Hand-over after the visit to the pipeline service company.

They patrol remote lines and carry spares to crews where there is no runway. They build and repair their own field equipment, and want a hybrid VTOL fixed-wing drone: electric lift rotors for take-off and landing, a petrol propeller for cruise. They will build 40 a year.

What it has to do:
- Take off at no more than 100 kg, with up to 25 kg of payload.
- Patrol for 4 hours at 100 km/h with 10 kg of payload.
- Deliver 25 kg over 150 km without refuelling.
- Hover for 3.5 minutes per flight, with a quarter of the charge left.
- Stand 3.8 g in gusts and turns, and touch down at 1 m/s.
- Watch the ground all round and straight down, by day and by night, with live video.

Limits:
- Span 6 m, length 3.5 m, standing height 1.1 m.
- It travels in a van: no packed piece over 2.5 m. Two people rig it in 30 minutes with hand tools.
- It stands on gravel and cut grass. Apart from landing gear and payload, nothing may come within 100 mm of the ground when it is parked.
- Light rain, strong sun, −10 to +40 °C.
- The crew must be able to cut lift power and engine from a place at least 400 mm from any lift rotor's sweep.

Their payload trays exist already: four M6 screws on 200 × 60 mm, hung underneath, with a 12 V supply.

Their workshop does machining, welding, sheet metal, woodwork, plastics forming, printing and electronics assembly. Outside suppliers cast, forge, extrude, mould plastics and rubber, and stock catalogue parts. Nobody there or nearby lays up composites, and they want to mend damage themselves.

**Design reasoning**

**What the flights demand**

In hover each of four rotors carries 100 × 9.81 / 4 = 245 N. I size them for 392 N, 1.6 times that, to leave control in gusts. At 3.8 g the wing lifts 3.7 kN and the payload pulls 25 × 9.81 × 3.8 = 932 N.

I estimate cruise drag at 82 N, 3.4 kW at the engine and 2 kg of petrol an hour. The patrol then burns 8 kg and the delivery 3 kg. My budget for the aircraft without fuel and payload is 63 kg.

**Two booms serve rotors and tail**

An engine in the nose would put propeller and exhaust ahead of the camera, so it goes behind the pod. A central tail would pass through its propeller. Two booms carry the tail past it and hold a lift rotor at each end. At 920 mm from the centreline, the 813 mm lift propellers clear the 660 mm pusher sideways by 920 − 406 − 330 = 184 mm.

Smaller lift propellers would ease the layout, but ideal hover power rises as diameter falls. At 660 mm it grows by 1.23, and hover drops from 3.8 to 3.1 minutes, under the target.

The booms are 50.8 mm square aluminium tube with 1.6 mm walls. A front rotor at full thrust, 491 mm ahead of its saddle, bends one with 192 N m: about 41 MPa in the plain tube and 77 between the saddles, where openings in top and bottom face each other; their notch effect has to be worked out. A milled seat inside keeps the motor screws from crushing it. One brace joins the port front motor housing to the pod; starboard has none.

**A wing in three pieces**

Span is 5.45 m and area 2.54 m², so level flight at 100 km/h needs a lift coefficient of 0.82. Two halves of 2.7 m would break the packing limit and put the joint where bending is greatest. I use a 1.95 m centre wing and two outer panels. With its joiner, a panel packs at 2.15 m.

The joiner is a bought carbon tube, 40 outside and 35 bore, engaged 400 mm each way. An estimated 780 N m at 3.8 g over its section modulus of 2,600 mm³ gives 300 MPa, to be proved by a load test. Metal yokes and ribs pass the load where tube meets tube or pod.

**Skins without laminating**

Outer panels have 1 mm ASA skins on plywood ribs and spruce strips. ASA stands sunlight, and a torn skin can be formed and bonded again in their own workshop. The centre wing holds both booms and the tail, so twisting rules there. Its skin is 0.46 mm aluminium: about sixteen times the shear stiffness of 1 mm ASA for some 0.2 kg more per square metre.

Forty sets a year suit simple tools:
- Pod shells and curved ASA skins are formed over raised tools. The pod parts at its widest line, and its sides lean 4° so that shells release.
- Frames, wing ribs and plates are flat, for the laser.
- Sockets, caps and housings with awkward shapes are sintered in PA12, mostly with walls near 2 mm and no tooling.
- Saddles and the lift motors' parts, with their bearing seats, are turned or milled.
- The tank is rotationally moulded in HDPE, 3 mm thick, to fill its bay.

**Lift drives and their supply**

Hover takes about 10 N m at 4,400 rpm from each motor: 4 × 10 × 461 = 18 kW at the shafts and an estimated 21 kW from the packs. The bought stators and magnets give 11 N m rated and 22 peak, and drive the propellers directly. A hollow shaft runs in two sealed 6002 bearings 40 mm apart.

Two 12-cell, 20 Ah packs in series hold 1.78 kWh. Three quarters of that lasts 3.8 minutes. Packs of 22 Ah would give 4.2, but they weigh 1 kg more, and the delivery needs that kilogram as petrol. Using 89 V keeps hover current near 240 A. It passes a 400 A fuse and a contactor to boxed copper bars, and each controller then has its own 125 A fuse. The arming plug and the autopilot can each open the contactor; a switch and the autopilot can each stop the ignition. Plug and switches sit on the nose.

**Engine and petrol kept apart from the power gear**

The bought 170 cc twin gives 16 N m at 7,500 rpm, well above cruise, for climbing. Rubber isolators hold its mount to a 12 mm plywood firewall behind an aluminium heat shield, and four struts tie that to the rear wing frame. Tank, filler and fuel hoses lie behind a wall that is sealed above the floor; the fuses and contactor are ahead of it. Below the floor the cable way stays open, aired only by the leg wells. Petrol vapour could reach the contactor that way, so ahead of the wall the floor must be sealed to the belly, round its leads and round the camera's pan motor, and rain drained outside. The pack straps, which now pass round the floor's edges, must be anchored on top of it. The wing's power leads still cross the wall, through a rubber seal, to a connector over the tank's low front end, which needs a vapour-tight box. So does the ignition unit, which stands among the fuel hoses.

The tank, with about 11 kg of fuel, and the payload hang near the balance point, so trim changes little as they empty. The packs in the nose balance engine and tail. At 20 Ah they put the balance point 84 mm ahead of the neutral point, 8 less than 22 Ah packs would.

**Payload and legs under the pod**

Two aluminium rails carry the four M6 sockets. A rail sees about 29 N m at a socket, or 72 MPa beside the thread.

The legs fold into the belly, out of the air and of the camera's view. Each is a 9.53 mm leaf of 7075 aluminium, splayed 38°. A rear leg stops about 38 kg from 1 m/s; at 32 N/mm that is 1.1 kN and 34 mm of travel. The part across the leaf, 677 N on a 338 mm lever, gives 400 MPa at the fork, against a yield near 500. The retract needs 280 N m of holding strength, and I specify 350. Lifting a leg takes under 1 N m, against 4 rated.

**Steering and looking**

Each surface turns on a 3 mm wire and has its own geared servo. An elevator at full load takes roughly 45 N at 36 mm, or 1.6 N m; its servo gives 2.5 at the hinge. The throttle has the same servo.

The camera ball pans without end through a slip ring and tilts from 20° up to 90° down. Its drum turns about its own centre, so the small direct motors, 0.3 N m peak in pan and 0.12 in tilt, work mainly against friction and imbalance.

**Rigging and reaching things**

In the workshop, pod frames are bonded to the floor, equipment is fitted, and then the shells close it. Boom leads are connected through covered openings.

In the field the centre wing takes four M8 screws. Then come the booms, the tail and the outer panels, on fifteen more screws. Blind-mate connectors join the wiring at each break; one lead, to the antenna in the rear fairing, is plugged in by hand. Six small screws hold the root cover and rear fairing over the wing bolts. Hatches open over packs and avionics. With the wing off, the deck comes off for the power bay, and the tank lifts out once the rear frame cap is removed.

**Where it stands against the brief**

- Take-off mass of 100 kg: met only by trading fuel against payload. The chosen materials add about 6 kg to my 63 kg budget and the leads 4, and the 20 Ah packs take 1 off, so I expect 72 kg.
- Payload of 25 kg: open until the airframe is weighed; at 72 kg it leaves only 3 kg of petrol.
- Delivery over 150 km: missed. Those 3 kg give about 150 km with no reserve; with 22 Ah packs it would be 2 kg and 100 km. For a reserve the airframe must lose another 1 kg, for half an hour's petrol, and whatever it weighs over 72.
- Patrol: met on estimate, 5.5 hours of fuel at 93 kg; to be flown.
- Hover: open. I estimate 3.8 minutes, only 9% over the target; the power drawn at 100 kg must be measured before the packs are ordered. The front motors carry 2.5% more than the average and run only about 7% under their rated torque.
- 3.8 g: to be tested, centre spar and joiners first; I estimate 360 MPa in the spar.
- 1 m/s touchdown: missed as long as no retract can be bought for it. The leaf's 400 MPa stays below yield when all four feet land together; fatigue at its fork and bolt holes is still to be calculated, and landing on one leg first and the retract are to be tested. No catalogue unit fits, and its assumed size and mass are optimistic. Fixed legs are the fallback, and must go in unless a maker takes on the retract; their drag and the view they block are to be worked out.
- Watching the ground: met along the lens's axis with no payload hung. The belly hides a level view aft, but not the ground. Tilted 20° down, the view passes the rangefinder, 70 mm behind the ball's centre and 10 below: 70 × sin 20° − 10 × cos 20° = 14.5 mm, and the lens's upper edge needs 13.5. A wide picture may still catch it: unless the field angle proves clear, the rangefinder must move aft. With the pod level 100 m up, that shows the ground from 275 m behind inward. The patrol's payload hides more, so that view stays open. For the buyer: may the aircraft turn to show what a payload hides? Day and night: met, with a colour and an infrared camera in the ball. Live video: open. From 100 m up the data link's horizon is about 41 km, and a patrol can lead 200 km out; that needs relays or a satellite link.
- Span 5.45 m of 6, length 3.05 m of 3.5, height 0.95 m of 1.1: met.
- Packed pieces, 2.15 m at most of 2.5: met.
- Rigging in 30 minutes: to be tested; 25 screws in all.
- Ground clearance of 100 mm: met on hard ground. The pusher stands 143 mm clear, about 128 with the legs loaded. Gravel and cut grass: open. A rear foot, 30 mm wide, bears 370 N; if it sinks 18 mm, it needs a wider pad.
- Weather: to be tested. Bearings are sealed and controllers potted. At −10 °C the packs give less, which can use up the hover margin, so they must be kept warm. How far sun-warmed ASA swells against its spruce is to be worked out.
- Stops: met, over 450 mm from the nearest rotor's sweep, against 400.
- Payload tray fit and 12 V: met, with M6 sockets at 200 × 60 mm and a 12 V outlet for 5 A.
- Forty a year: these processes suit it. Cost: not costed.

The single brace makes the two booms differ in stiffness and drag. I accept that until the hover tests.

**Vapour, legs and weight still open**

Keeping petrol vapour from the contactor is missed for now. None of the changes I still call for is in the model that follows. The sealing holds up the first fuelling, the legs the first flight and the weight the 25 kg delivery.

design.py (build123d, millimetres) builds the pieces and their assembly, and ends with product, the parts list, where each made piece names the folder of its shop programs. Its other words: bodies: what moves as one, the first standing still; joins: how the copies of a body hold; joints: a tree, each at 0 in the pose drawn; loops: pins that close a linkage; cables: drawn only; order: each copy with the way it comes from, and how far; show: about six seconds of the product at work; yearly: how many are made in a year; spec: the ratings, loads, sizes and flows of such a product; drives: what moves each axis; tools: tool points with their payload; balances: it walks, flies, swims or balances. Part 1 of 6:

FILE: design.py
"""Hybrid VTOL fixed-wing drone: four electric lift rotors on twin booms, a two-stroke pusher, 100 kg at take-off.

The nose points to +x and port is +y."""

import math
from bisect import bisect
from collections import defaultdict
from functools import cache
from itertools import accumulate

from build123d import *


PORT, STARBOARD, PLUS, MINUS = 1, -1, 1, -1
SIDES = {PORT: "port", STARBOARD: "starboard"}
LOW = (Align.CENTER, Align.CENTER, Align.MIN)
HIGH = (Align.CENTER, Align.CENTER, Align.MAX)


def sin(angle):
    return math.sin(math.radians(angle))


def cos(angle):
    return math.cos(math.radians(angle))


def tan(angle):
    return math.tan(math.radians(angle))


# ---- Sizes: all pieces
SKIN = 1
CENTRE_SKIN = 0.46
POD_SKIN = 1.6
PRINT_WALL = 2
BOND, TRIM = 0.1, 0.09  # glue lines on faces and at the rim of a formed skin
SEALANT, SCREW_BED = 0.2, 0.15  # silicone under a servo hatch and under a cover screw's head
SEAM = 1  # round hatches
RIB_PLY, PLY, FRAME_PLY, FIREWALL_PLY = 4, 6, 9, 12
CLEAR = {2.5: 2.9, 3: 3.4, 4: 4.5, 5: 5.5, 6: 6.6, 8: 9}  # clearance holes
BUSH_HOLE, BUSH_BORE, BUSH_L, RUBBER_GRIP = 20, 17, 25, 0.03  # cable bushes; the share by which rubber is stretched or squeezed
BOOT_STRETCH = 0.08  # of a terminal boot over its stud
TAPPING_CORE = 2.3  # for a 2.9 tapping screw
MAIN_D, POWER_D, BUS_D, STARTER_D, SERVO_D, COAX_D, TURRET_WIRE_D = 11, 7.5, 5, 4, 3.5, 3, 1  # leads; the first two are 35 and 16 mm2
WASHERS = {5: (15, 5.3, 1.2), 6: (18, 6.4, 1.6)}  # ISO 7093, under heads that bear on plywood

# ---- Sizes: wing
SPAN = 5450
WING_Z = 296  # its flat underside
ROOT_CHORD, TIP_CHORD = 540, 310
CREST_X, CREST, THICK = -215, 0.37, 0.126  # the line of greatest thickness, as a share of the chord
WEDGE, WEDGE_ANGLE = 0.34, 15  # the straight rear of the section
WING_LE = round(CREST_X + CREST * ROOT_CHORD)
WING_TE = WING_LE - ROOT_CHORD
JOINT_Y, JOINT_GAP, DIHEDRAL = 975, 2.6, 2  # panel break
TIP_CAP = 3
PANEL = round(SPAN / 2 - JOINT_Y - JOINT_GAP - TIP_CAP)  # length of an outer panel
CENTRE_RIBS, BOOM_RIB_T = (150, 510), 3.04
ROOT_RIB_T, YOKE_T, YOKE_X = 4.76, 4.76, (-282, -185)  # metal where the whole lift passes from tube to tube or to the pod
PANEL_RIBS = (3, 200, 400, 660, 922, 1200, 1430, 1663)
SPAR_Z, SPAR_D, JOINER_D, JOINER_IN = 41, 46, 40, 400
JOINER_BORE, SLEEVE_D = 35, 43  # at 3.8 g the joiner takes 300 MPa, and the centre spar 360
REAR_X, REAR_Z, REAR_D, REAR_JOINER_D, REAR_JOINER_IN = -390, 21, 20, 16, 200
PANEL_SPAR_X, PANEL_SPAR_Z, PANEL_SPAR_D, PANEL_SPAR_SWEEP = -257, 20, 30, 0.6  # x at the joiner's end; swept forward, past the aileron servo
TIP_SPAR_D, TIP_SPAR_IN, PANEL_SPAR_L = 25, 150, PANEL_RIBS[5] + PLY  # the spar steps down once and runs on to the tip
STRINGER, SEAM_STRINGER, NOSE_STRIP, REAR_STRIP = (8, 5), (16, 5), (12, 6), (4, 24)  # spruce that stiffens the skins and backs their seams
UPPER_STRINGERS, LOWER_STRINGERS = (0.17, 0.34, 0.52, 0.72), [-90 - 88 * k for k in range(5)]  # shares of the chord; x
ROOT_COVER_X, ROOT_COVER_Y = (-157, -28), 149.5
EDGE_SEAM, EDGE_SCREWS, EDGE_COVER_Y = 0.83, 0.89, (PANEL_RIBS[4], PANEL_RIBS[-1])  # shares of the chord; its end ribs
COVER_GAP, NOTCH_R = 2, 6.5  # a router leaves the corners round
LANE_X, LANE_PITCH, LANE_Z = -104, 9, 24  # cable lanes ahead of the spar
LANE_WINDOW, LANE_WINDOW_R = ((-162, -96), (LANE_Z - 12, LANE_Z + 16)), 11
POST_X = -145

# ---- Sizes: pod. Rows: x, then half width, bottom or top, or fullness
PARTING = 225  # the formed shells part at the widest line and the nose is a piece of its own
POD_REAR, NOSE_JOINT, NOSE_X = -630, 954, 1030
DECK_FRONT, HATCH_JOINT = 260, 465
POD_HALF = [(-670, 113), (-630, 128), (-560, 150), (-480, 163), (-400, 165), (520, 165), (650, 158), (775, 139), (872, 113), (954, 78), (980, 63)]
BELLY_LINE = [(-670, 118), (-630, 96), (-560, 62), (-490, 45), (-420, 42), (480, 42), (600, 46), (740, 62), (855, 91), (954, 136), (980, 152)]
BACK_LINE = [(-670, 295.9), (-14, 295.9), (8, 308), (30, 330), (62, 348), (120, 357), (200, 358), (480, 358), (600, 355), (715, 342), (865, 306), (954, 268), (980, 254)]
BELLY_FULL = [(-670, 3), (520, 3), (954, 2.3), (980, 2.3)]
BACK_FULL = [(-670, 7), (-14, 7), (30, 3.6), (120, 2.7), (520, 2.7), (954, 2.2), (980, 2.2)]
NOSE_Z = 202
DRAFT = 4

# ---- Sizes: booms and lift rotors
BOOM_Y, BOOM_Z = 920, 260
BOOM, BOOM_WALL, BOOM_R = 50.8, 1.6, 6
BOOM_TOP = BOOM_Z + BOOM / 2
FRONT_ROTOR_X, REAR_ROTOR_X = 448, -935
BOOM_FRONT, BOOM_REAR = FRONT_ROTOR_X + 30, -1110
HOUSING_D, HOUSING_Z = 122, (219, 290)
BELL_D, BELL_Z = 118, (26, 73)
BASE_D, BASE_H = 92, 20
MOTOR_PLATE, MOTOR_PLATE_SCREW, BOOM_BAND = (140, 46, 3.04), 53, (22, 0.76)  # under the rear motors
PROP_D, PROP_HUB = 813, (52, 24)
ROTOR_ANGLES = {(FRONT_ROTOR_X, STARBOARD): 66, (FRONT_ROTOR_X, PORT): -34, (REAR_ROTOR_X, STARBOARD): 25, (REAR_ROTOR_X, PORT): 93}

# ---- Sizes: tail
TAIL_POD_X, TAIL_POD_SPIGOT = (-1938, -1567), 8
TAIL_TUBE_D, TAIL_TUBE_WALL, TAIL_TUBE_X = 31.75, 1.6, (-1625, -995)
TAIL_END_Z, TAIL_END_D = 250, 42
FIN_Z, FIN_TOP, FIN_CAP = 282, 676, 14
FIN_ROOT_LE, FIN_TOP_LE, FIN_ROOT_TE, FIN_RAKE = -1570, -1762, -1926, 12
TAIL_ANGLE, TAIL_WEDGE = 4.5, 0.7  # half angle and share of the chord of the straight flanks
TAILPLANE_LE, TAILPLANE_CHORD, TAILPLANE_Z, TAILPLANE_HALF = -1645, 315, 252, 888
TAILPLANE_TE = TAILPLANE_LE - TAILPLANE_CHORD
STUB_TOP, STUB_FOOT, STUB_Z = (-1905, -1585), (-1888, -1665), 156
FIN_PLUG, FIN_RIB_Z, FIN_TUBE_D, FIN_TUBE = 16, 490, 12, ((-1688, 268), (-1833, 678))
TAIL_SPAR_X, TAIL_SPAR_D, TAIL_SPAR_IN, TAIL_DOWEL_X = -1700, 20, 38, -1800
TAILPLANE_RIBS = (0, 295, 590, TAILPLANE_HALF - PLY / 2)
TAIL_STRIP = 8  # the depth of the spruce in the leading edges
TAIL_DRAINS, DRAIN_D = [(x, y) for x in (-1680, -1815) for y in (-740, -150, 150, 740)], 3
TAIL_KNOB_X, TAIL_PLUG_W, TAIL_BOLT = -1090, BOOM - 2 * BOOM_WALL - 0.3, 60  # the plug bears on the boom's walls; a thumb screw through boom, plug and tube keeps it in
TAIL_PLUG_WAISTS = ((30, 34), (68, 34))  # from the boom's end, length: between its collars the plug is a sleeve with two ribs
TAIL_DOCK = (27.6, 18)  # each half of the tail's blind-mate connector

# ---- Sizes: control surfaces. Half angle, apex to hinge, apex to trailing edge, ends and hinges along the hinge line from the horn
SURFACES = {
    "Aileron": dict(angle=WEDGE_ANGLE / 2, reach=76, cut=4, ends=(-350, 350), hinges=(-315, -105, 105, 315), spar=722, throw=20),
    "Elevator": dict(angle=TAIL_ANGLE, reach=118, cut=9, ends=(-439, 439), hinges=(-405, -135, 135, 405), spar=884, throw=25),
    "Rudder": dict(angle=TAIL_ANGLE, reach=93, cut=9, ends=(-59, 346), hinges=(-40, 135, 310), spar=394, throw=25),
}
AILERON_Y, ELEVATOR_Y, RUDDER_HORN_Z = 1297, 443.5, 345  # the ailerons lie on the trailing edge, behind the edge covers
SURFACE_WALL, END_CAP, HINGE_WIRE, HINGE_SLOT, HINGE_ROOT, HINGE_W = 1, 1.5, 3, 5.6, -8, 5
SURFACE_RIB_W, SURFACE_RIB_REAR = 12, -54
LAP, SPAR_GAP, SPAR_W = 6, 1.5, 10  # skin edge and rear spar ahead of the hinge line
HORN_T, HORN_FOOT, HORN_EYE, HORN_SLOT = 3.04, (-30, -14), (-4, 34), 3.2
SERVO_ARM, PUSHROD, LINK_W, LINK_L, LINK_BALL = 26, 70, 6, 22, (5, 3.05, 6.16)
SERVO_CASE = ((-10.2, 30.2), (-42, -4), (-20, 0))  # standard 40 x 20 servo, about its shaft
SERVO_LUGS_X, SERVO_LUG_Y, SERVO_SCREWS = (-17.3, 37.3), (-14, -11.5), [(x, z) for x in (-14, 34) for z in (-5, -15)]
HATCH, HATCH_OPENING, HATCH_T = ((-29, 49), (-54, 16)), ((-20, 40), (-45, 7)), 1.5
HATCH_RIBS, HATCH_RIB = (-18.7, 38.7), (2, 7)
HATCH_SCREWS, HATCH_HOLE = [(x, y) for x in (-24.5, 44.5) for y in (-49.5, 11.5)], 3.2
SMALL_NOTCH_R = 3.3  # a router leaves the corners round

# ---- Sizes: fittings of wing and boom
BEAM = (25.4, 2 * CENTRE_RIBS[0] + ROOT_RIB_T, 14.29)
BEAM_STEP, WING_BOLT_Y, FAIRING_SCREW_Y = 5, 70, 35
BEAM_HOLE, BEAM_HOLES = 8, [s * y for s in SIDES for y in (6, 18, 51, 89, 101, 113, 125, 137)]  # lightening holes, on the neutral axis
HARD_POINT, HARD_POINT_X = (50.8, 2 * (JOINT_Y - BOOM_Y), 9.53), (-67, -450)
HARD_TENON, HARD_STEP, BOOM_RIBS = 20, 4, [BOOM_Y + way * (HARD_POINT[1] - BOOM_RIB_T) / 2 for way in (-1, 1)]
SADDLE_DX, LATCH_DX, SADDLE_Y, SADDLE_L, SADDLE_WALL, SADDLE_EAR = 12, -13, 40, 24, 5, 8
TONGUE_W, TONGUE_T, TONGUE_Z = 20, 6.35, CENTRE_SKIN + HARD_POINT[2] + 0.1
DROP_X, DROP_W = (-146, -96), 28  # the connector from wing to boom
WING_PLUG, WING_PLUG_D = (-177, 15), 12
RISER_X, RISER_Y, DOCK_Z, DOCK_R = (-126, -96), 70, (262, 325), 8  # the connector from pod to wing; the heights and corners of both
PYLON_L, PYLON_X = 220, (-38, -479)
MOTOR_BOLTS, MOTOR_VENT_R, MOTOR_VENT_D = [(x, y) for x in (-18, 18) for y in (-15, 15)], 34, BUSH_HOLE
MOTOR_THREAD = (13, 18.5)  # tapped and drilled depth
BASE_HOLE, BASE_HOLE_CIRCLE, BASE_HOLE_ANGLES, SHAFT_BORE = 14, 74, (32.5, 57.5), (8, 52)  # lightening holes, two between each pair of vents; the bore's diameter and depth
SEAT_L, SEAT_W, SEAT_R, SEAT_WINDOW, SEAT_SIDE_WINDOW = 47, BOOM - 2 * BOOM_WALL - 0.3, 5, (15, 38), (36, 24, 8)
ESC, ESC_X, ESC_SCREW = (130, 38, 22), (80, -745), 50
ACCESS_X, ACCESS = (FRONT_ROTOR_X - 116, sum(DROP_X) / 2, REAR_ROTOR_X + 80), (78, 28)  # under the boom: the phase plugs and the boom plug's terminals
ACCESS_COVER, ACCESS_SCREW, ACCESS_THREAD, SHEET_CORE = (102, 36, 0.76), 45, 3, 2.4  # the covers' screws are short and blunt, as leads lie over them
HOUSING_SCREWS, HOUSING_SEAT = [(-40, -12), (-40, 12)], 4.5
WAVE_SPRING = (31.5, 26, 0.4, 2)  # under the upper bearing: outside, bore, strip, fitted height
BEARING_Z, STATOR_Z, STATOR_D, TUBE_D, FLANGE = (11, 51), (30, 58), 101, 40, (42, 62, 69)
BELL_WALL, BELL_TOP, BELL_VENTS = 2, 4, (76, 6, 22)
PROP_BOLTS, PROP_PILOT, PROP_WASHER = 30, 10, (46, 4.76)
BRACE, BRACE_R, BRACE_ANGLE, BRACE_ENDS = 44.45, 4, 18, (42, 770)
BRACE_WALL, BRACE_PLAY = 1.2, 0.3  # its socket's play a side takes up the scatter of tube and print: it is bonded into one lower corner, and epoxy paste fills the rest
CAP_SCREW_R = 36

# ---- Sizes: inside the pod
FRAMES = {"Firewall": (POD_REAR, FIREWALL_PLY), "Rear wing frame": (-489, FRAME_PLY), "Front wing frame": (-45, FRAME_PLY), "Hatch frame": (255.5, FRAME_PLY), "Battery frame": (460.5, FRAME_PLY), "Nose frame": (780, FRAME_PLY)}
REAR_FRAME_X, FRONT_FRAME_X = FRAMES["Rear wing frame"][0], FRAMES["Front wing frame"][0]
FLOOR_Z, FLOOR_HALF, TENON, TENON_Y = 112, 110, 30, 45
FLOOR_TOP = FLOOR_Z + PLY
LONGERON_D, LONGERON_Y = 12, 147.5
COLLAR_L, FIREWALL_INSET, STRUT_D, STRUT_THREAD, STRUTS = 24, 5, 11.11, 18, [(y, z) for y in (-106, 106) for z in (185, 245)]  # the firewall's seat in the shell, and its ties to the rear wing frame
SILL, SILL_X = (3, 16), (POD_REAR + COLLAR_L + 1, FRAMES["Nose frame"][0] + FRAME_PLY)  # it backs the seam at the parting
SILL_Z, SILL_INSET = PARTING - 2, POD_SKIN + 0.8
VAPOUR_WALL, SEAL_T, UNDER_CAP = (3, 116, 275, 42), 3, 256  # between tank and power bay: thickness, half width, top, upper corners; where the leads cross it
CROSSINGS = {"power": ((18, 27, 36, 45), POWER_D), "boom": ((54,), BUS_D), "aileron": ((61,), 4), "antenna": ((67,), COAX_D)}  # y to each side, diameter
CAP_BAR, CAP_TOP = (31.75, 190, 15.88), 293.7
CAP_EAR_T, CAP_EAR_Y, CAP_EAR_Z, CAP_EAR_R = 8, (80, 137), (-25.4, -5), 7  # a frame cap's ears, from its top: the pod hangs from them by the wing frames' uprights
CAP_SCREWS, CAP_SCREW_Z, WING_FRAME_R = (-129, -104, 104, 129), -17.5, 30  # the screws lie deep in the frame's corners, over the round of its opening
WING_BOLT_X = (FRONT_FRAME_X - CAP_BAR[0] / 2, REAR_FRAME_X + FRAME_PLY + CAP_BAR[0] / 2)
WING_PAD, PLUG_PLATE_T, PLUG_SCREW_Y = (18, CLEAR[8], 2.28), 1.9, 30
RACK, RACK_THREAD, RACK_Y, RACK_Z, RACK_SOCKETS, RACK_POST = (12.7, 19.05), 12, 30, 70.5, (-340, -140), 20  # two rails
RACK_HOLE, RACK_HOLE_PITCH = 10, 16  # lightening holes, on the neutral axis
TANK_X, TANK_STEP, TANK_HALF, TANK_TOP, TANK_R, TANK_WALL, TANK_PORT_D = (-474, -50), (-170, 228), 140, 275, 20, 3, 10
TANK_PORTS = {"feed": ((TANK_X[0], 30, 150), (-1, 0, 0)), "fill": ((TANK_X[0], 70, TANK_TOP - 33), (-1, 0, 0)), "vent": ((-245, 0, TANK_TOP), (0, 0, 1))}
VENT_VALVE, VENT_WAY, BARB = (16, 14, 6), (-146, 267), 10  # the valve's head and the height of its barb; the hose's way through the rear wing frame
FITTING_SEAT, FITTING_REACH, PICKUP, PICKUP_X = 1.5, (-16, 12), (9, 26), -310
BATTERY, BATTERY_X, BATTERY_PLUG_H = (93, 206, 172), (520, 614), 20
STRAP, TANK_STRAP_X, BATTERY_STRAP_DX = (25, 1.2), (-435, -345, -205), (-4, 30)
BOARD, BOARD_AT, BOARD_HOLES, BOARD_SPACER = (124, 104, 1.6), (333, -52), [(x, y) for x in (-57, 57) for y in (-47, 47)], 10
BOARD_PLUGS = {"generator": (-55, 15), "backup": (-55, -15), "port boom": (-36, 44), "port aileron": (-11, 44), "legs": (8, 44), "radio": (25, 44), "payload": (40, 44), "starboard boom": (-36, -44), "starboard aileron": (-11, -44),
               "throttle": (8, -44), "turret": (25, -44), "starter": (40, -44), "autopilot": (42, 22), "switch": (55, 6), "ignition": (55, -6), "arming": (55, -18), "contactor": (55, -30)}
TUNNEL, FLOOR_PORTS = ((-28, 28), (89, 106)), [((-570, -499), (8, 76)), ((82, 156), (-4, 39))]  # the cable way under the floor, and its two mouths
KEY_WINDOW, DECK_WINDOW = ((-570, -499), (-76, -20)), ((-606, -497), (-60, 60))  # the way to the rear bay and the rear retracts' screws, with the wing off
SIDE_PORT, DECK_PORT_X, HOSE_D, LUG = (132, 180), -585, 6, (13, 18)
LUG_BARRELS, UNIT_FOOT, TEE_NUT = {"Cable lug": 9.5, "Main lug": 13.5}, (12, 3), (4, 5, 13, 1)
TRAY, TRAY_AT, TRAY_HOLES, DAMPER = (110, 90, 2.28), (335, 55), [(x, y) for x in (-48, 48) for y in (-38, 38)], (10, 14)
BUS_BLOCK, BUS_AT, BUS_BAR, BUS_DX, BUS_STUDS, BUS_HOLD = (56, 130, 14), (41, 0), (20, 120, 4.76), 17, (-36, -18, 0, 18, 36), 53
BUS_BOX_X, BUS_BOX_H, BUS_LID_T, BUS_LID_SCREWS, BRANCH_FUSE = (-69, 40.5), 40, 1.5, [(0, -59), (0, 59)], (30, 12, 1)  # the fuse's hole pitch, width and tab
BUS_FEET = [(0, -45), (0, 45)]
UNITS = {  # size, place on the floor
    "Lift contactor": ((70, 50, 60), (120, 70)),
    "Lift fuse": ((36, 90, 30), (112, -55)),
    "Starter fuse": ((44, 26, 22), (35, -88)),
    "Generator regulator": ((90, 60, 35), (200, -70)),
    "Backup battery": ((80, 44, 34), (205, 75)),
    "Data link": ((84, 56, 22), (205, 5)),
    "Ignition box": ((70, 50, 28), (-550, -25)),
    "GNSS receiver": ((44, 56, 16), (425, 0)),
}
AUTOPILOT = (84, 50, 26)

LEG_Y, LEG_Z, LEG_SPLAY, LEG_L, FOOT_D = 70, 80, 38, 425, 30
LEG_T, LEG_W = 9.53, (38, 14)  # tapered spring leaves of 32 N/mm: at 1 m/s a rear one gives 34, with 1.1 kN, 280 N m and 400 MPa; the feet slide outward and damp it
GEAR_BEAM_T, RETRACT_BACK, RETRACT_BOLTS = 4.76, 35, [(y, z) for y in (-17, 17) for z in (-11, 13)]
RETRACT_W, RETRACT_Z, TRUNNION_W, PIVOT_D = 52, (-19, 20), 28, 12
LEG_X = {1: REAR_FRAME_X + FRAME_PLY + GEAR_BEAM_T + RETRACT_BACK, -1: FRAMES["Battery frame"][0] - GEAR_BEAM_T - RETRACT_BACK}  # by the way the stowed leg points
LEG_START, FORK_END, LEG_BOLTS, LEG_NOTCH, WELL_Y = 26, 72, (37, 61), 35, (68, 110)
WELL_MOUTH = ((-RETRACT_BACK - 1.5, 24), (56, 120))  # about the pivot: a retract comes out through it

# ---- Sizes: engine, about the middle of its back flange
ENGINE_Z, SHIELD_T, ISOLATOR, MOUNT_T = 215, 0.76, (25, 20), 6.35
ENGINE_X = POD_REAR - SHIELD_T - ISOLATOR[1] - MOUNT_T
ISOLATORS, ENGINE_BOLTS = [(y, z) for y in (-85, 85) for z in (-52, 52)], [(y, z) for y in (-40, 40) for z in (-40, 40)]
FIREWALL_PORTS = [(-30, -70), (30, -70), (0, 58), (-48, 58), (48, 58)]  # signals, generator, fuel hose, the two spark leads
FUEL_INLET = (-4, 0, 108)  # its barb points down
CYLINDER_X, CARB_X, THROTTLE_Z, THROTTLE_Y, THROTTLE_TRAVEL = {STARBOARD: -128, PORT: -110}, -35, 105, 26, 75
THROTTLE_SERVO, PAD_Z, BRACKET_T, BRACKET_SCREWS = (-140, 70), 48, 1.9, [(-150, 31), (-110, 31)]
NUT_PLATE = (7, 18, 4.76)  # behind the throttle servo's lugs
EXHAUST_Y, EXHAUST_BOLT, CAN = 100, 22, ((-47, 47), (235, 330), (-20, 47))
PUSHER_X, PUSHER_D, PUSHER_HUB, PUSHER_BOLTS = -215, 660, (58, 28), 34

# ---- Sizes: turret, about the middle of the ball
TURRET_X, BALL_D, TURRET_HOLE = 702, 100, 106
DRUM_HALF, ARM_Y, YOKE_Z = 27, (28, 31.5), (54, 58)
PAN_D, PAN_Z, PAN_BOLTS, TILT_D, TILT_Y, TILT_BOLTS = 46, (69, 82), 30, 35, (17, 23), 20
TURRET_DAMPERS, LID_SCREWS, WINDOW = [(x, y) for x in (-28, 28) for y in (-56, 56)], (70, 3, 60), (14, 45, 2)
WINDOW_Z = {"Camera window": 8, "Infrared window": -8}

# ---- Sizes: fittings on the pod: x, back (1) or belly (-1), share of the way round from port
POD_FITTINGS = [("Stub antenna", 95, 1, 0.5), ("Whip antenna", 148, 1, 0.5), ("GNSS antenna", 358, 1, 0.5), ("Rangefinder", 623, -1, 0.5), ("Pitot tube", 812, -1, 0.85),
                ("Breather", 332, 1, 0.8), ("Arming plug", 880, -1, 0.08), ("Ignition switch", 848, -1, 0.08), ("Master switch", 820, -1, 0.08),  # the stops lie at the nose, 480 or more from the nearest rotor's disc
                ("Fuel filler", -540, -1, 0.04), ("Fuel vent", -540, -1, 0.62), ("Payload plug", 40, -1, 0.5)]
SIDE_COVER, SIDE_COVER_T, SERVICE_PORT = ((662, 728), (146, 216)), 1.2, (695, 0.91, 25)  # on the nose's starboard side
SIDE_COVER_SCREWS = [(x, share) for x in (671, 719) for share in (0.865, 0.965)]
SIDE_DOUBLER_T, SIDE_DOUBLER_TOP = 7, SILL_Z - SILL[1] / 2 - 2
REAR_ANTENNA_X = -550
SCREW_BLOCK = (14, 14, 12)
HATCH_BLOCKS = {"Middle hatch": [("Hatch frame", 1, 0.2), ("Battery frame", -1, 0.2)], "Nose hatch": [("Battery frame", 1, 0.04)],  # frame, its face, share of the way round
                "Deck shell": [("Rear wing frame", 1, 0.06), ("Front wing frame", 1, 0.06), ("Hatch frame", -1, 0.2)]}
HATCH_LUGS, LUG_TAIL = ((660, 0.036), (535, 0.033)), 26  # on the sill: x, share of the way round
NOSE_SCREW_X, NOSE_SPIGOT = 942, 22


# ---- Helpers for plain features
def frame_at(origin, z_dir=(0, 0, 1), x_dir=None):
    return Location(Plane(origin=origin, z_dir=z_dir, x_dir=x_dir))


def spot(place, point=(0, 0, 0)):
    return (place * Location(tuple(point))).position


def heading(place, way=(0, 0, 1)):
    return spot(place, way) - spot(place)


def block(xs, ys, zs, mode=Mode.ADD):
    """A box between limits."""
    with Locations((min(xs), min(ys), min(zs))):
        return Box(*(abs(b - a) for a, b in (xs, ys, zs)), align=Align.MIN, mode=mode)


def rod(start, way, d, length, mode=Mode.ADD):
    """A cylinder from a point along a direction."""
    with Locations(frame_at(start, way)):
        return Cylinder(d / 2, length, align=LOW, mode=mode)


def bore(start, way, d, length):
    rod(start, way, d, length, Mode.SUBTRACT)


def window(xs, ys, r, mode=Mode.SUBTRACT):
    """A rounded rectangle between limits, in a sketch."""
    with Locations((sum(xs) / 2, sum(ys) / 2)):
        RectangleRounded(abs(xs[1] - xs[0]), abs(ys[1] - ys[0]), r, mode=mode)


def holes(points, d):
    with Locations(*points):
        Circle(d / 2, mode=Mode.SUBTRACT)


def grid(xs, ys):
    return [(x, y) for x in xs for y in ys]


def ring_of(d, count, start=0):
    return [(d / 2 * cos(start + 360 * k / count), d / 2 * sin(start + 360 * k / count)) for k in range(count)]


def turned(profile, plane=Plane.XZ, axis=Axis.Z):
    """A body of revolution from (radius, height) corners."""
    with BuildPart() as part:
        with BuildSketch(plane):
            Polygon(*profile, align=None)
        revolve(axis=axis)
    return part.part


def tube(d, inside, length):
    with BuildPart() as part:
        Cylinder(d / 2, length, align=LOW)
        if inside:
            Cylinder(inside / 2, length, align=LOW, mode=Mode.SUBTRACT)
    return part.part


def plate(outline, thickness):
    with BuildPart() as part:
        extrude(outline, thickness, dir=(0, 0, 1))
    return part.part


def trim_rim(origin, way):
    """Leaves a glue line where a formed skin's rim meets a plane; way points into the skin."""
    split(bisect_by=Plane(Vector(origin) + Vector(way) * TRIM, z_dir=way), keep=Keep.TOP)


def mirrored(shape, side):
    """The port shape, or its starboard image."""
    with BuildPart() as part:
        add(shape)
        if side == STARBOARD:
            mirror(about=Plane.XZ, mode=Mode.REPLACE)
    return part.part


def slab(xs=(-3000, 3000), ys=(-3000, 3000), zs=(-1000, 1000)):
    return Solid.make_box(*(abs(b - a) for a, b in (xs, ys, zs)), Plane((min(xs), min(ys), min(zs))))


def closed(*runs):
    """An outline from runs of points: two points give a line, more a spline, and lines close the gaps."""
    edges = []
    for run, following in zip(runs, runs[1:] + runs[:1]):
        run = [Vector(p) for p in run]
        if len(run) > 2:
            edges.append(Edge.make_spline(run, parameters=list(range(len(run)))))
        elif len(run) == 2:
            edges.append(Edge.make_line(*run))
        if (run[-1] - Vector(following[0])).length > 1e-6:
            edges.append(Edge.make_line(run[-1], following[0]))
    return Wire(edges)


def bezier(poles, t):
    """The point and the direction at t."""
    while len(poles) > 2:
        poles = [a + (b - a) * t for a, b in zip(poles, poles[1:])]
    return poles[0] + (poles[1] - poles[0]) * t, (poles[1] - poles[0]).normalized()


def fair(table, x):
    """The value at x on a smooth curve through the table that never overshoots it."""
    rates = [(b[1] - a[1]) / (b[0] - a[0]) for a, b in zip(table, table[1:])]
    slopes = [rates[0], *(2 * p * q / (p + q) if p * q > 0 else 0 for p, q in zip(rates, rates[1:])), rates[-1]]
    k = min(max(bisect([row[0] for row in table], x) - 1, 0), len(rates) - 1)
    h = table[k + 1][0] - table[k][0]
    t = (x - table[k][0]) / h
    return (1 + 2 * t) * (1 - t) ** 2 * table[k][1] + t * (1 - t) ** 2 * h * slopes[k] + t * t * (3 - 2 * t) * table[k + 1][1] + t * t * (t - 1) * h * slopes[k + 1]


@cache
def arch(half, high, n, draft=DRAFT, count=16):
    """Evenly spaced (y, z) over half a superellipse from +half to -half; n: 2 an ellipse, 6 nearly square."""
    lean = min(tan(draft) * abs(high), 0.5 * half)
    turns = [180 * k / 720 for k in range(721)]
    rise = [abs(sin(t)) ** (2 / n) if 0 < t < 180 else 0 for t in turns]
    fine = [Vector((half - lean * r) * math.copysign(abs(cos(t)) ** (2 / n), cos(t)), high * r) for t, r in zip(turns, rise)]
    run = [0, *accumulate((b - a).length for a, b in zip(fine, fine[1:]))]
    spots = [(bisect(run, s := run[-1] * k / count) - 1, s) for k in range(1, count)]
    return [fine[0], *(fine[i] + (fine[i + 1] - fine[i]) * ((s - run[i]) / (run[i + 1] - run[i])) for i, s in spots), fine[-1]]


def inset_by(points, depth):
    """An arch moved inward by depth; its ends stay on the base line."""
    out, way = [], math.copysign(1, points[len(points) // 2].Y)
    for k, p in enumerate(points):
        along = (points[min(k + 1, len(points) - 1)] - points[max(k - 1, 0)]).normalized()
        q = p + Vector(-along.Y, along.X) * way * depth
        out.append(q if 0 < k < len(points) - 1 else Vector(q.X, 0))
    return out


def oval(x, half, z0, z1, n):
    """A closed section across x."""
    mid, high = (z0 + z1) / 2, (z1 - z0) / 2
    points = arch(half, high, n, 0, 12)[:-1] + arch(half, -high, n, 0, 12)[:0:-1]
    return loop_through([Vector(x, p.X, mid + p.Y) for p in points])


# ---- The skin: wing. Sections are (distance ahead of the trailing edge, height)
def offset_run(curves, inset, steps):
    points = [bezier(poles, k / count) for poles, count in zip(curves, steps) for k in range(count)] + [bezier(curves[-1], 1)]
    run = [p + Vector(along.Y, -along.X) * inset for p, along in points]
    run[-1] -= points[-1][1] * (run[-1].Y / points[-1][1].Y)
    return run


def wing_curve(chord, inset=0):
    """Where the straight rear starts, and the curve from its end to the leading edge, above the lower skin."""
    knee, top = Vector(WEDGE, WEDGE * tan(WEDGE_ANGLE)), Vector(1 - CREST, THICK - SKIN / ROOT_CHORD)
    rear = [knee, Vector(top.Y / tan(WEDGE_ANGLE), top.Y), top]
    front = [top, Vector(0.8, top.Y), Vector(0.96, 0.07), Vector(1, 0)]
    return Vector(inset / sin(WEDGE_ANGLE), 0), offset_run([[p * chord for p in c] for c in (rear, front)], inset, (8, 14))


def chord_at(y):
    """The chord at y along an outer panel."""
    return ROOT_CHORD + (TIP_CHORD - ROOT_CHORD) * y / PANEL


def trailing_x(y):
    return WING_TE + (1 - CREST) * (ROOT_CHORD - chord_at(y))


def skin_of(taper):
    return SKIN if taper else CENTRE_SKIN


def wing_runs(y, inset, taper):
    station = y if taper else 0
    start, curve = wing_curve(chord_at(station), inset)
    points = [Vector(trailing_x(station) + p.X, y, skin_of(taper) + p.Y) for p in (start, *curve)]
    return points[:2], points[1:]


def wing_body(ys, inset=0, taper=False, below=0):
    """All that the upper skin covers between two stations; below carries its slopes on downward."""
    wires = []
    for y in ys:
        rear, front = wing_runs(y, inset, taper)
        skirt = [[front[-1] + Vector(0.55, 0, -1) * below], [rear[0] + Vector(-1 / tan(WEDGE_ANGLE), 0, -1) * below]] if below else []
        wires.append(closed(rear, front, *skirt))
    return Solid.make_loft(wires, ruled=True)


def wing_skin(ys, taper=False, thickness=SKIN):
    bands = [closed(*wing_runs(y, 0, taper), *(run[::-1] for run in wing_runs(y, thickness, taper)[::-1])) for y in ys]
    return Solid.make_loft(bands, ruled=True) if taper else Solid.extrude(Face(bands[0]), (0, ys[1] - ys[0], 0))


def wing_surface(x, y=None):
    """A frame on the upper surface at x, with z pointing out; y only on an outer panel."""
    rear, front = wing_runs(y or 0, 0, y is not None)
    curve = Edge.make_line(*rear) if x < front[0].X else Edge.make_spline(front, parameters=list(range(len(front))))
    low, high = 0, 1
    for _ in range(24):
        t = (low + high) / 2
        low, high = (t, high) if (curve @ t).X < x else (low, t)
    return frame_at(curve @ t, (-(curve % t).Z, 0, (curve % t).X), curve % t)


def chord_point(share, y, taper=True):
    """A frame on the upper surface at a share of the chord from the trailing edge."""
    return wing_surface(trailing_x(y) + share * chord_at(y), y) if taper else Pos(0, y, 0) * wing_surface(WING_TE + share * ROOT_CHORD)


# ---- The skin: fins and tailplane
TAIL_EDGE = 1  # half the thickness of a trailing edge
FIN_SLOPE = tan(TAIL_ANGLE) * cos(FIN_RAKE)


def tail_curve(chord, slope, inset=0):
    """Half a symmetric section, from the end of its straight flank to the leading edge."""
    knee = Vector(TAIL_WEDGE * chord, TAIL_EDGE + TAIL_WEDGE * chord * slope)
    return offset_run([[knee, knee + Vector(1, slope) * 0.17 * chord, Vector(0.99 * chord, 0.8 * knee.Y), Vector(chord, 0)]], inset, (14,))


def tail_runs(chord, slope, rear, inset, lay):
    curve = tail_curve(chord, slope, inset)
    points = [lay(p) for p in (Vector(rear, curve[0].Y - (curve[0].X - rear) * slope), *curve)]
    return points[:2], points[1:]


def fin_te(z):
    return FIN_ROOT_TE - (z - FIN_Z) * tan(FIN_RAKE)


def fin_chord(z):
    return FIN_ROOT_LE + (FIN_TOP_LE - FIN_ROOT_LE) * (z - FIN_Z) / (FIN_TOP - FIN_Z) - fin_te(z)


def fin_runs(z, rear, inset, side):
    return tail_runs(fin_chord(z), FIN_SLOPE, rear, inset, lambda p: Vector(fin_te(z) + p.X, side * p.Y, z))


def fin_section(z, rear, inset=0):
    return closed(*fin_runs(z, rear, inset, PORT), *(run[::-1] for run in fin_runs(z, rear, inset, STARBOARD)[::-1]))


def tailplane_runs(y, rear, inset, side=1):
    return tail_runs(TAILPLANE_CHORD, tan(TAIL_ANGLE), rear, inset, lambda p: Vector(TAILPLANE_TE + p.X, y, side * p.Y))


def tailplane_section(y, rear, inset=0):
    return closed(*tailplane_runs(y, rear, inset), *(run[::-1] for run in tailplane_runs(y, rear, inset, -1)[::-1]))


# ---- The skin: pod. Its two halves part at the widest line
@cache
def pod_arch(x, way, inset=0):
    """(y, height over the parting) of the back (way 1) or the belly (way -1)."""
    line, full = (BACK_LINE, BACK_FULL) if way > 0 else (BELLY_LINE, BELLY_FULL)
    here, ahead = (arch(fair(POD_HALF, s), fair(line, s) - PARTING, fair(full, s), count=20) for s in (x, x + 1))
    unit = [q - p for p, q in zip(here, inset_by(here, 1))]
    return [p + n * inset * math.hypot(1, n.dot(q - p)) for p, q, n in zip(here, ahead, unit)]


def pod_wire(x, way, inset=0, below=0):
    points = [Vector(x, p.X, PARTING + p.Y) for p in pod_arch(x, way, inset)]
    skirt = [[p + Vector(0, math.copysign(0.1, p.Y), -way) * below] for p in (points[-1], points[0])] if below else []
    return closed(points, *skirt)


def pod_loft(way, xs, section):
    """Short lofts from one row of the tables to the next, joined end to end."""
    stations = [xs[0]]
    for x in sorted({row[0] for row in POD_HALF + (BACK_LINE if way > 0 else BELLY_LINE)}):
        stations += [x] * (stations[-1] + 18 < x < xs[1] - 18)
    first, *others = [Solid.make_loft([section(a + (b - a) * k / 3) for k in range(4)]) for a, b in zip(stations, [*stations[1:], xs[1]])]
    return first.fuse(*others, glue=True) if others else first


@cache
def pod_body(way, xs, inset=0, below=0):
    return pod_loft(way, xs, lambda x: pod_wire(x, way, inset, below))


def pod_shell(way, xs):
    run = lambda x, inset: [Vector(x, p.X, PARTING + p.Y) for p in pod_arch(x, way, inset)]
    return pod_loft(way, xs, lambda x: closed(run(x, 0), run(x, POD_SKIN)[::-1]))


def pod_surface(x, way, share):
    """A frame on the skin at a share of the way round from the port rim: z points out, x runs round the section."""
    here, ahead = (Edge.make_spline([Vector(s, p.X, PARTING + p.Y) for p in pod_arch(s, way)], parameters=list(range(21))) for s in (x, x + 1))
    return frame_at(here @ share, ((ahead @ share) - (here @ share)).cross(here % share) * -way, here % share)


def pod_ring(x, inset=0):
    return pod_arch(x, 1, inset)[:-1] + pod_arch(x, -1, inset)[:0:-1]


def loop_through(points):
    return Wire([Edge.make_spline(points, periodic=True, parameters=list(range(len(points) + 1)))])


def nose_body(inset=0):
    """The section at the nose joint, shrunk step by step toward the tip."""
    ring, length = pod_ring(NOSE_JOINT, inset), NOSE_X - inset - NOSE_JOINT
    scales = (1, 0.92, 0.83, 0.73, 0.62, 0.5, 0.38, 0.26, 0.15, 0.06)
    return Solid.make_loft([loop_through([Vector(NOSE_JOINT + length * (1 - f**2.3) ** 0.95, p.X * f, NOSE_Z + (PARTING + p.Y - NOSE_Z) * f) for p in ring]) for f in scales])


# ---- The skin: tail boom, tail pod and rear fairing
def tail_boom_arch(x, inset):
    share = (x - BOOM_REAR) / (TAIL_POD_X[1] - BOOM_REAR)
    half, high, n = (a + (b - a) * share for a, b in zip((BOOM / 2, BOOM / 2, 5.5), (19.5, 18.5, 3)))
    return [Vector(x, p.X, p.Y) for p in inset_by(arch(half, high, n), inset)]


def tail_boom_core(xs):
    """What fits inside both halves of the tail boom's fairing."""
    arches = [tail_boom_arch(x, SKIN + BOND) for x in xs]
    return Solid.make_loft([closed(a, [Vector(p.X, p.Y, -p.Z) for p in a[::-1]]) for a in arches], ruled=True)


TAIL_POD_ROWS = [(TAIL_POD_X[0], 21, 229, 271, 2), (-1890, 24, 223, 278, 2.5), (-1830, 26, 220, 281, 3), (-1700, 26, 220, 281, 3), (-1630, 24, 226, 281, 3), (TAIL_POD_X[1], 19.5, 241.5, 278.5, 3)]


@cache
def tail_pod_body(inset=0):
    xs = [TAIL_POD_X[0] + inset + (TAIL_POD_X[1] - TAIL_POD_X[0] - 2 * inset) * k / 12 for k in range(13)]
    rows = [[fair([(r[0], r[i]) for r in TAIL_POD_ROWS], x) for i in range(1, 5)] for x in xs]
    return Solid.make_loft([oval(x, half - inset, z0 + inset, z1 - inset, n) for x, (half, z0, z1, n) in zip(xs, rows)])


FAIRING_ROWS = [(-630, 88, 46), (-600, 102, 54), (-540, 112, 60), (-470, 112, 63), (-410, 100, 63), (-370, 78, 58), (-345, 50, 46)]


def fairing_body(inset=0):
    xs = [FAIRING_ROWS[0][0] + inset + (FAIRING_ROWS[-1][0] - FAIRING_ROWS[0][0] - 2 * inset) * k / 12 for k in range(13)]
    rows = [[fair([(r[0], r[i]) for r in FAIRING_ROWS], x) - inset for i in (1, 2)] for x in xs]
    return Solid.make_loft([closed([Vector(x, p.X, WING_Z - 2 * bool(inset) + p.Y) for p in arch(half, high + 2 * bool(inset), 2.8)]) for x, (half, high) in zip(xs, rows)])


def panel_place(side):
    """Where an outer panel's own frame lies."""
    return Location((0, side * (JOINT_Y + JOINT_GAP), WING_Z), (side * DIHEDRAL, 0, 0))


def propeller(d, hub, hand, chord):
    """Two twisted blades on a hub; hand 1 turns anticlockwise seen from +z."""
    stations = [(0.05, 0.42, 4, 0.5), (0.13, 0.6, 16, 0.3), (0.25, 0.98, 21, 0.15), (0.4, 1, 17, 0.11), (0.58, 0.88, 13, 0.1), (0.76, 0.7, 10, 0.09), (0.9, 0.52, 8, 0.09), (0.97, 0.36, 7, 0.1), (1, 0.16, 7, 0.16)]
    with BuildPart() as part:
        for share, width, pitch, thick in stations:
            with BuildSketch(Plane.YZ.offset(share * d / 2)):
                with Locations((0, hub[1] / 2)):
                    Ellipse(width * chord / 2, width * chord * thick / 2, rotation=hand * pitch)
        blade = loft()
        add(blade.rotate(Axis.Z, 180))
        Cylinder(hub[0] / 2, hub[1], align=LOW)
    return part.part


# ---- Control surfaces: where they hinge. In a hinge frame x points forward, y along the hinge and z to the horn's side
def nose_radius(kind):
    return SURFACES[kind]["reach"] * tan(SURFACES[kind]["angle"])


def hinge_lead(kind):
    """From a tail surface's trailing edge to its hinge line."""
    return SURFACES[kind]["reach"] / cos(TAIL_ANGLE) - TAIL_EDGE / tan(TAIL_ANGLE)


def hinge_frame(kind, side):
    """In the frame of the outer panel, the tailplane or the fin."""
    if kind == "Aileron":
        angle, up = SURFACES[kind]["angle"], Vector(0, 0, 1)
        forward = Vector(PANEL, -side * (trailing_x(PANEL) - WING_TE)).normalized()
        origin = Vector(trailing_x(AILERON_Y), side * AILERON_Y) + forward * (SURFACES[kind]["reach"] - SKIN / tan(WEDGE_ANGLE)) + up * nose_radius(kind)
        return frame_at(origin, forward * sin(angle) - up * cos(angle), forward * cos(angle) + up * sin(angle))
    if kind == "Elevator":
        return frame_at((TAILPLANE_TE + hinge_lead(kind), side * ELEVATOR_Y, 0), (0, 0, -1), (1, 0, 0))
    return frame_at((fin_te(RUDDER_HORN_Z) + hinge_lead(kind) / cos(FIN_RAKE), 0, RUDDER_HORN_Z), (0, -side, 0), (cos(FIN_RAKE), 0, sin(FIN_RAKE)))


def surface_frame(kind):
    """The surface's own frame in its hinge frame: the flank away from the horn is level."""
    return Rot(0, SURFACES[kind]["angle"], 0)


def horn_frame(kind):
    return surface_frame(kind) * frame_at((0, HORN_T / 2, SURFACE_WALL - nose_radius(kind)), (0, -1, 0), (1, 0, 0))


def servo_frame(kind):
    """On the skin over the servo's shaft, one pushrod ahead of the horn."""
    flank = Rot(0, -SURFACES[kind]["angle"], 0) * Pos(0, 0, nose_radius(kind))
    eye = spot(flank.inverse() * horn_frame(kind), (*HORN_EYE, 0))
    return flank * Pos(eye.X + math.sqrt(PUSHROD**2 - (eye.Z - SERVO_ARM + 10) ** 2), 0, 0)


def hatch_cuts(kind, side, normal):
    """The servo opening and its screw holes, as flat faces seen along a skin's normal."""
    place, normal = hinge_frame(kind, side) * servo_frame(kind), Vector(normal)
    along = heading(place, (1, 0, 0))
    with BuildSketch(Plane(spot(place) - normal * spot(place).dot(normal), (along - normal * along.dot(normal)).normalized(), normal)) as cuts:
        window(*HATCH_OPENING, SMALL_NOTCH_R, Mode.ADD)
        with Locations(*HATCH_SCREWS):
            Circle(HATCH_HOLE / 2)
    return cuts.sketch


def aileron_bay(side, r):
    hinge = hinge_frame("Aileron", side)
    along = heading(hinge, (1, 0, 0))
    half = SURFACES["Aileron"]["ends"][1] + END_CAP + 2
    with BuildSketch(Plane((spot(hinge).X, spot(hinge).Y, 0), (along.X, along.Y, 0), (0, 0, 1))) as bay:
        window((-120, LAP), (-half, half), r, Mode.ADD)
    return bay.sketch


def surface_section(kind, inset, rear, stretch=1):
    """The section about the hinge, as (x, z), back to x = rear: a round nose and two straight flanks."""
    r, fold = nose_radius(kind) - inset, 2 * SURFACES[kind]["angle"]
    crest = (-r * sin(fold), r * cos(fold))
    corners = [(x * stretch, z) for x, z in (crest, (rear, crest[1] + (rear - crest[0]) * tan(fold)), (rear, -r), (0, -r))]
    with BuildSketch() as section:
        with BuildLine():
            Polyline(*corners)
            ThreePointArc(corners[-1], (r * stretch, 0), corners[0])
        make_face()
    return section.sketch


def surface_lap(kind):
    """The length of the sloping flank, which ends a glue line above the level one."""
    r, fold = nose_radius(kind) - SURFACE_WALL, 2 * SURFACES[kind]["angle"]
    return (r + r * cos(fold) - BOND) / sin(fold)


def surface_ends(kind, side):
    """Where the skin ends along the hinge, and the mitre that keeps a rudder's ends level."""
    hand = side if kind == "Rudder" else 1
    return sorted(hand * y for y in SURFACES[kind]["ends"]), [hand * y for y in SURFACES[kind]["hinges"]], hand * FIN_RAKE * (kind == "Rudder")


def cut_hinge_slots(ys):
    with BuildSketch() as slots:
        with Locations(*[(HINGE_ROOT + 14, y) for y in ys]):
            SlotOverall(28, HINGE_SLOT)
    extrude(slots.sketch, 20, both=True, mode=Mode.SUBTRACT)


def cut_horn_slot(kind):
    with BuildSketch(Plane.XY.offset(SURFACE_WALL - nose_radius(kind))) as slot:
        with Locations((sum(HORN_FOOT) / 2, 0)):
            SlotCenterToCenter(HORN_FOOT[1] - HORN_FOOT[0], HORN_SLOT)
    extrude(slot.sketch, 30, mode=Mode.SUBTRACT)


def make_surface(kind, side=PORT):
    (y0, y1), hinges, mitre = surface_ends(kind, side)
    r, fold = nose_radius(kind), 2 * SURFACES[kind]["angle"]
    rear, out = SURFACES[kind]["cut"] - SURFACES[kind]["reach"], Vector(-sin(fold), cos(fold))
    flank = Vector(-cos(fold), -sin(fold)) * surface_lap(kind)
    with BuildPart() as part:
        with BuildSketch(Plane.XZ):
            with BuildLine():
                for radius in (r, r - SURFACE_WALL):
                    ThreePointArc((0, -radius), (radius, 0), out * radius)
                Polyline((0, -r), (rear, -r), (rear, SURFACE_WALL - r), (0, SURFACE_WALL - r))
                Polyline(out * r, out * r + flank, out * (r - SURFACE_WALL) + flank, out * (r - SURFACE_WALL))
            make_face()
        extrude(amount=y1 - y0 + 60, both=True)
        split(bisect_by=Plane((0, y0, 0), z_dir=(sin(mitre), cos(mitre), 0)), keep=Keep.TOP)
        split(bisect_by=Plane((0, y1, 0), z_dir=(sin(mitre), cos(mitre), 0)), keep=Keep.BOTTOM)
        cut_hinge_slots(hinges)
        cut_horn_slot(kind)
    return part.part


def make_surface_rib(kind):
    """One at each hinge carries the wire, and one more the horn."""
    with BuildPart() as part:
        extrude(Plane.XZ * surface_section(kind, SURFACE_WALL + BOND, SURFACE_RIB_REAR), SURFACE_RIB_W / 2, both=True)
        bore((0, -SURFACE_RIB_W, 0), (0, 1, 0), HINGE_WIRE + 2 * BOND, 2 * SURFACE_RIB_W)
        cut_hinge_slots([0])
        cut_horn_slot(kind)
    return part.part


def make_end_cap(kind):
    return plate(surface_section(kind, 0, SURFACES[kind]["cut"] - SURFACES[kind]["reach"], 1 / cos(surface_ends(kind, PORT)[2])), END_CAP)


def spar_section(kind):
    angle, r = SURFACES[kind]["angle"], nose_radius(kind)
    half = lambda x: (r - SKIN - BOND) / cos(angle) + x * tan(angle)
    x0, x1 = r + SPAR_GAP, r + SPAR_GAP + SPAR_W
    return [(x0, -half(x0)), (x1, -half(x1)), (x1, half(x1)), (x0, half(x0))]


def spar_holes(kind):
    hinges = SURFACES[kind]["hinges"]
    return [y - sum(hinges) / len(hinges) for y in hinges]


def make_rear_spar(kind):
    with BuildPart() as part:
        with BuildSketch(Plane.XZ):
            Polygon(*spar_section(kind), align=None)
        extrude(amount=SURFACES[kind]["spar"] / 2, both=True)
        for y in spar_holes(kind):
            bore((0, y, 0), (1, 0, 0), HINGE_W + 0.1, 40)
    return part.part


def wire_length(kind):
    return SURFACES[kind]["ends"][1] - SURFACES[kind]["ends"][0] - 1


def make_hinge_wire(kind):
    return tube(HINGE_WIRE, 0, wire_length(kind))


def make_hinge():
    with BuildPart() as part:
        rod((0, -HINGE_W / 2, 0), (0, 1, 0), 9, HINGE_W)
        rod((3, 0, 0), (1, 0, 0), HINGE_W - 0.02, 18)
        chamfer(part.edges().sort_by(Axis.X)[-1], 0.6)
        bore((0, -5, 0), (0, 1, 0), HINGE_WIRE + 0.3, 10)
    return part.part

def make_horn():
    (x0, x1), (x, z) = HORN_FOOT, HORN_EYE
    with BuildPart() as part:
        with BuildSketch():
            Polygon((x0, 0), (x1, 0), (x1, 17), (x + 3.2, z - 3.2), (x - 3.2, z + 3.2), (x0, 15), align=None)
            with Locations(HORN_EYE):
                Circle(4.7)
            holes([HORN_EYE], LINK_BALL[1] + 0.05)
        extrude(amount=HORN_T)
    return part.part


def make_servo_hatch():
    with BuildPart() as part:
        with BuildSketch():
            window(*HATCH, 5, Mode.ADD)
            window((-14, 14), (-2.5, 2.5), 2)
            holes(HATCH_SCREWS, 2.6)
        extrude(amount=HATCH_T)
        for xs in ((-18, SERVO_CASE[0][0] - 0.3), (SERVO_CASE[0][1] + 0.3, 38)):
            block(xs, (SERVO_LUG_Y[0] - 11, SERVO_LUG_Y[0]), (-19, 0))
        for x in HATCH_RIBS:
            block((x - HATCH_RIB[0] / 2, x + HATCH_RIB[0] / 2), (HATCH_OPENING[1][0] + 3, HATCH_OPENING[1][1] - 3), (-HATCH_RIB[1], 0))
        for x, z in SERVO_SCREWS:
            bore((x, SERVO_LUG_Y[0], z), (0, -1, 0), TAPPING_CORE, 11)
    return part.part


def make_servo_frame():
    with BuildPart() as part:
        with BuildSketch():
            window(*HATCH, 5, Mode.ADD)
            window(*HATCH_OPENING, SMALL_NOTCH_R)
            holes(HATCH_SCREWS, 1.8)
        extrude(amount=-4.5)
    return part.part


def make_servo():
    with BuildPart() as part:
        block(*SERVO_CASE)
        fillet(part.edges().filter_by(Axis.Y), 1.5)
        block(SERVO_LUGS_X, SERVO_LUG_Y, (-19, -1))
        for x, z in SERVO_SCREWS:
            bore((x, SERVO_LUG_Y[0], z), (0, 1, 0), 3.4, 3)
        bore((0, SERVO_CASE[1][1], -10), (0, -1, 0), 6.06, 8)
    return part.part


def make_lever(shaft):
    """A servo's output or the throttle: shaft along -y, arm along z."""
    with BuildPart() as part:
        with BuildSketch(Plane.XZ):
            Circle(6)
            Polygon((-5, 0), (5, 0), (4, SERVO_ARM), (-4, SERVO_ARM), align=None)
            with Locations((0, SERVO_ARM)):
                Circle(4.2)
            holes([(0, SERVO_ARM)], 3)
        extrude(amount=HORN_T / 2, both=True)
        rod((0, 0, 0), (0, -1, 0), 6, shaft)
    return part.part


def make_ball_link():
    with BuildPart() as part:
        rod((0, -LINK_W / 2, 0), (0, 1, 0), 10, LINK_W)
        rod((3, 0, 0), (1, 0, 0), LINK_W - 0.1, LINK_L - 3)
        bore((0, -5, 0), (0, 1, 0), LINK_BALL[0] + 0.06, 10)
        bore((LINK_L, 0, 0), (-1, 0, 0), 4, 13)
    return part.part


# ---- Wing pieces
def lanes():
    """x of the four power leads, the boom's signal lead and the aileron lead."""
    return [LANE_X - k * LANE_PITCH for k in range(6)]


def saddle_spots():
    """x of each hard point, and the way its saddle lies from it."""
    return list(zip(HARD_POINT_X, (1, -1)))


def root_notch():
    with BuildSketch() as notch:
        window(ROOT_COVER_X, (-ROOT_COVER_Y, ROOT_COVER_Y), NOTCH_R, Mode.ADD)
    return notch.sketch


def seam_plane():
    """Upright through the edge cover's rear seam, facing forward."""
    start, end = (spot(chord_point(EDGE_SEAM, y)) for y in EDGE_COVER_Y)
    return Plane(start, z_dir=(end - start).cross(Vector(0, 0, 1)))


def edge_notch(side):
    ys = (EDGE_COVER_Y[0] - COVER_GAP / 2, EDGE_COVER_Y[1] + COVER_GAP / 2)
    corners = [(WING_LE, side * y) for y in ys] + [(spot(chord_point(EDGE_SEAM, y)).X - COVER_GAP / 2, side * y) for y in ys[::-1]]
    with BuildSketch() as notch:
        Polygon(*corners[::side], align=None)
        fillet(notch.vertices(), NOTCH_R)
    return notch.sketch


def centre_skin_holes():
    """(place, diameter): keys for the rear wing bolts, the fairing's posts, the wing antennas."""
    rows = ((WING_BOLT_X[1], WING_BOLT_Y, 16), (WING_BOLT_X[1], FAIRING_SCREW_Y, 13), (POST_X, BOOM_Y, CLEAR[6]))
    return [(Pos(0, s * y, 0) * wing_surface(x), d) for s in SIDES for x, y, d in rows]


def pierce(holes_at):
    for place, d in holes_at:
        with Locations(place):
            Cylinder(d / 2, 12, rotation=(0, 0, 30), mode=Mode.SUBTRACT)


def make_centre_upper_skin():
    with BuildPart() as part:
        add(wing_skin((-JOINT_Y, JOINT_Y), thickness=CENTRE_SKIN))
        rear, front = wing_runs(0, CENTRE_SKIN, False)
        for edge, inward in ((rear[0], rear[1]), (front[-1], front[-2])):
            trim_rim(edge, (inward - edge).normalized())
        extrude(root_notch(), 100, both=True, mode=Mode.SUBTRACT)
        pierce(centre_skin_holes())
    return part.part


def root_cover_screws():
    return [Pos(0, s * (CENTRE_RIBS[0] - ROOT_RIB_T / 2 - SCREW_BLOCK[1] / 2), 0) * wing_surface(x) for s in SIDES for x in (-58, -135)]


def make_root_cover():
    with BuildPart() as part:
        add(wing_skin((COVER_GAP - ROOT_COVER_Y, ROOT_COVER_Y - COVER_GAP)))
        split(bisect_by=Plane.YZ.offset(ROOT_COVER_X[0] + COVER_GAP), keep=Keep.TOP)
        split(bisect_by=Plane.YZ.offset(ROOT_COVER_X[1] - COVER_GAP), keep=Keep.BOTTOM)
        pierce([(place, CLEAR[4]) for place in root_cover_screws()])
    return part.part


def make_centre_lower_skin():
    with BuildPart() as part:
        with BuildSketch():
            with Locations((WING_TE + ROOT_CHORD / 2, 0)):
                Rectangle(ROOT_CHORD, 2 * JOINT_Y)
            window(RISER_X, (-RISER_Y, RISER_Y), DOCK_R)
            holes(grid(WING_BOLT_X, (-WING_BOLT_Y, WING_BOLT_Y)), CLEAR[8])
            for s in SIDES:
                window(DROP_X, (s * BOOM_Y - DROP_W / 2, s * BOOM_Y + DROP_W / 2), DOCK_R)
                for x, way in saddle_spots():
                    holes([(x + way * SADDLE_DX, s * BOOM_Y + dy) for dy in (-SADDLE_Y, SADDLE_Y)], CLEAR[6])
                    holes([(x + way * LATCH_DX, s * (BOOM_Y + SADDLE_Y))], 12)
        extrude(amount=CENTRE_SKIN)
    return part.part


def strip(section, start, end, up):
    """A spruce strip: its section, its length and its frame, which has z along it and y toward up."""
    along = (end - start).normalized()
    return section, round((end - start).length, 1), frame_at(start, along, Vector(up).cross(along))


def batten(width, depth):
    return [(-width / 2, -depth), (width / 2, -depth), (width / 2, 0), (-width / 2, 0)]


def upper_stringer(size, share, ys, taper):
    start, end = (chord_point(share, y, taper) * Pos(0, 0, -skin_of(taper) - size[0] / 60) for y in ys)
    return strip(batten(*size), spot(start), spot(end), heading(start))


def lower_stringer(x, ys):
    return strip(batten(*STRINGER), *(Vector(x, y, CENTRE_SKIN + BOND) for y in ys), (0, 0, -1))


def nose_strip(ys, taper):
    """Both skins are bonded to it, in the corner of the leading edge."""
    (width, high), ends = NOSE_STRIP, [wing_runs(y, skin_of(taper) + BOND, taper)[1] for y in ys]
    rise = ends[1][-3] - ends[1][-1]
    top = width / 2 + high * rise.X / rise.Z
    return strip([(-width / 2, 0), (width / 2, 0), (top, high), (-top, high)], *(front[-1] - Vector(width / 2, 0, 0) for front in ends), (0, 0, 1))


def rear_strip(ys):
    apex = wing_runs(0, CENTRE_SKIN + BOND, False)[0][0]
    section = [(x, 0) for x in REAR_STRIP] + [(x, x * tan(WEDGE_ANGLE)) for x in REAR_STRIP[::-1]]
    return strip(section, *(apex + Vector(0, y, 0) for y in ys[::-1]), (0, 0, 1))


CENTRE_BAY, PANEL_BAY = (CENTRE_RIBS[0] + ROOT_RIB_T / 2 + BOND, BOOM_RIBS[0] - BOOM_RIB_T / 2 - BOND), (1, PANEL - 13)
CENTRE_STRINGERS = [upper_stringer(STRINGER, share, CENTRE_BAY, False) for share in UPPER_STRINGERS] + [lower_stringer(x, CENTRE_BAY) for x in LOWER_STRINGERS]
PANEL_STRINGERS = {
    "Short stringer": upper_stringer(STRINGER, UPPER_STRINGERS[0], (PANEL_BAY[0], EDGE_COVER_Y[0] + FRAME_PLY / 2), True),
    "Panel stringer": upper_stringer(STRINGER, UPPER_STRINGERS[1], PANEL_BAY, True),
    "Seam stringer": upper_stringer(SEAM_STRINGER, EDGE_SEAM, PANEL_BAY, True),
}
STRIPS = PANEL_STRINGERS | {
    "Panel nose strip": nose_strip(PANEL_BAY, True),
    "Centre stringer": CENTRE_STRINGERS[0],
    "Centre nose strip": nose_strip((-JOINT_Y, JOINT_Y), False),
    "Centre rear strip": rear_strip((-JOINT_Y, JOINT_Y)),
}


def make_strip(name):
    section, length, _ = STRIPS[name]
    with BuildPart() as part:
        with BuildSketch():
            Polygon(*section, align=None)
        extrude(amount=length)
    return part.part
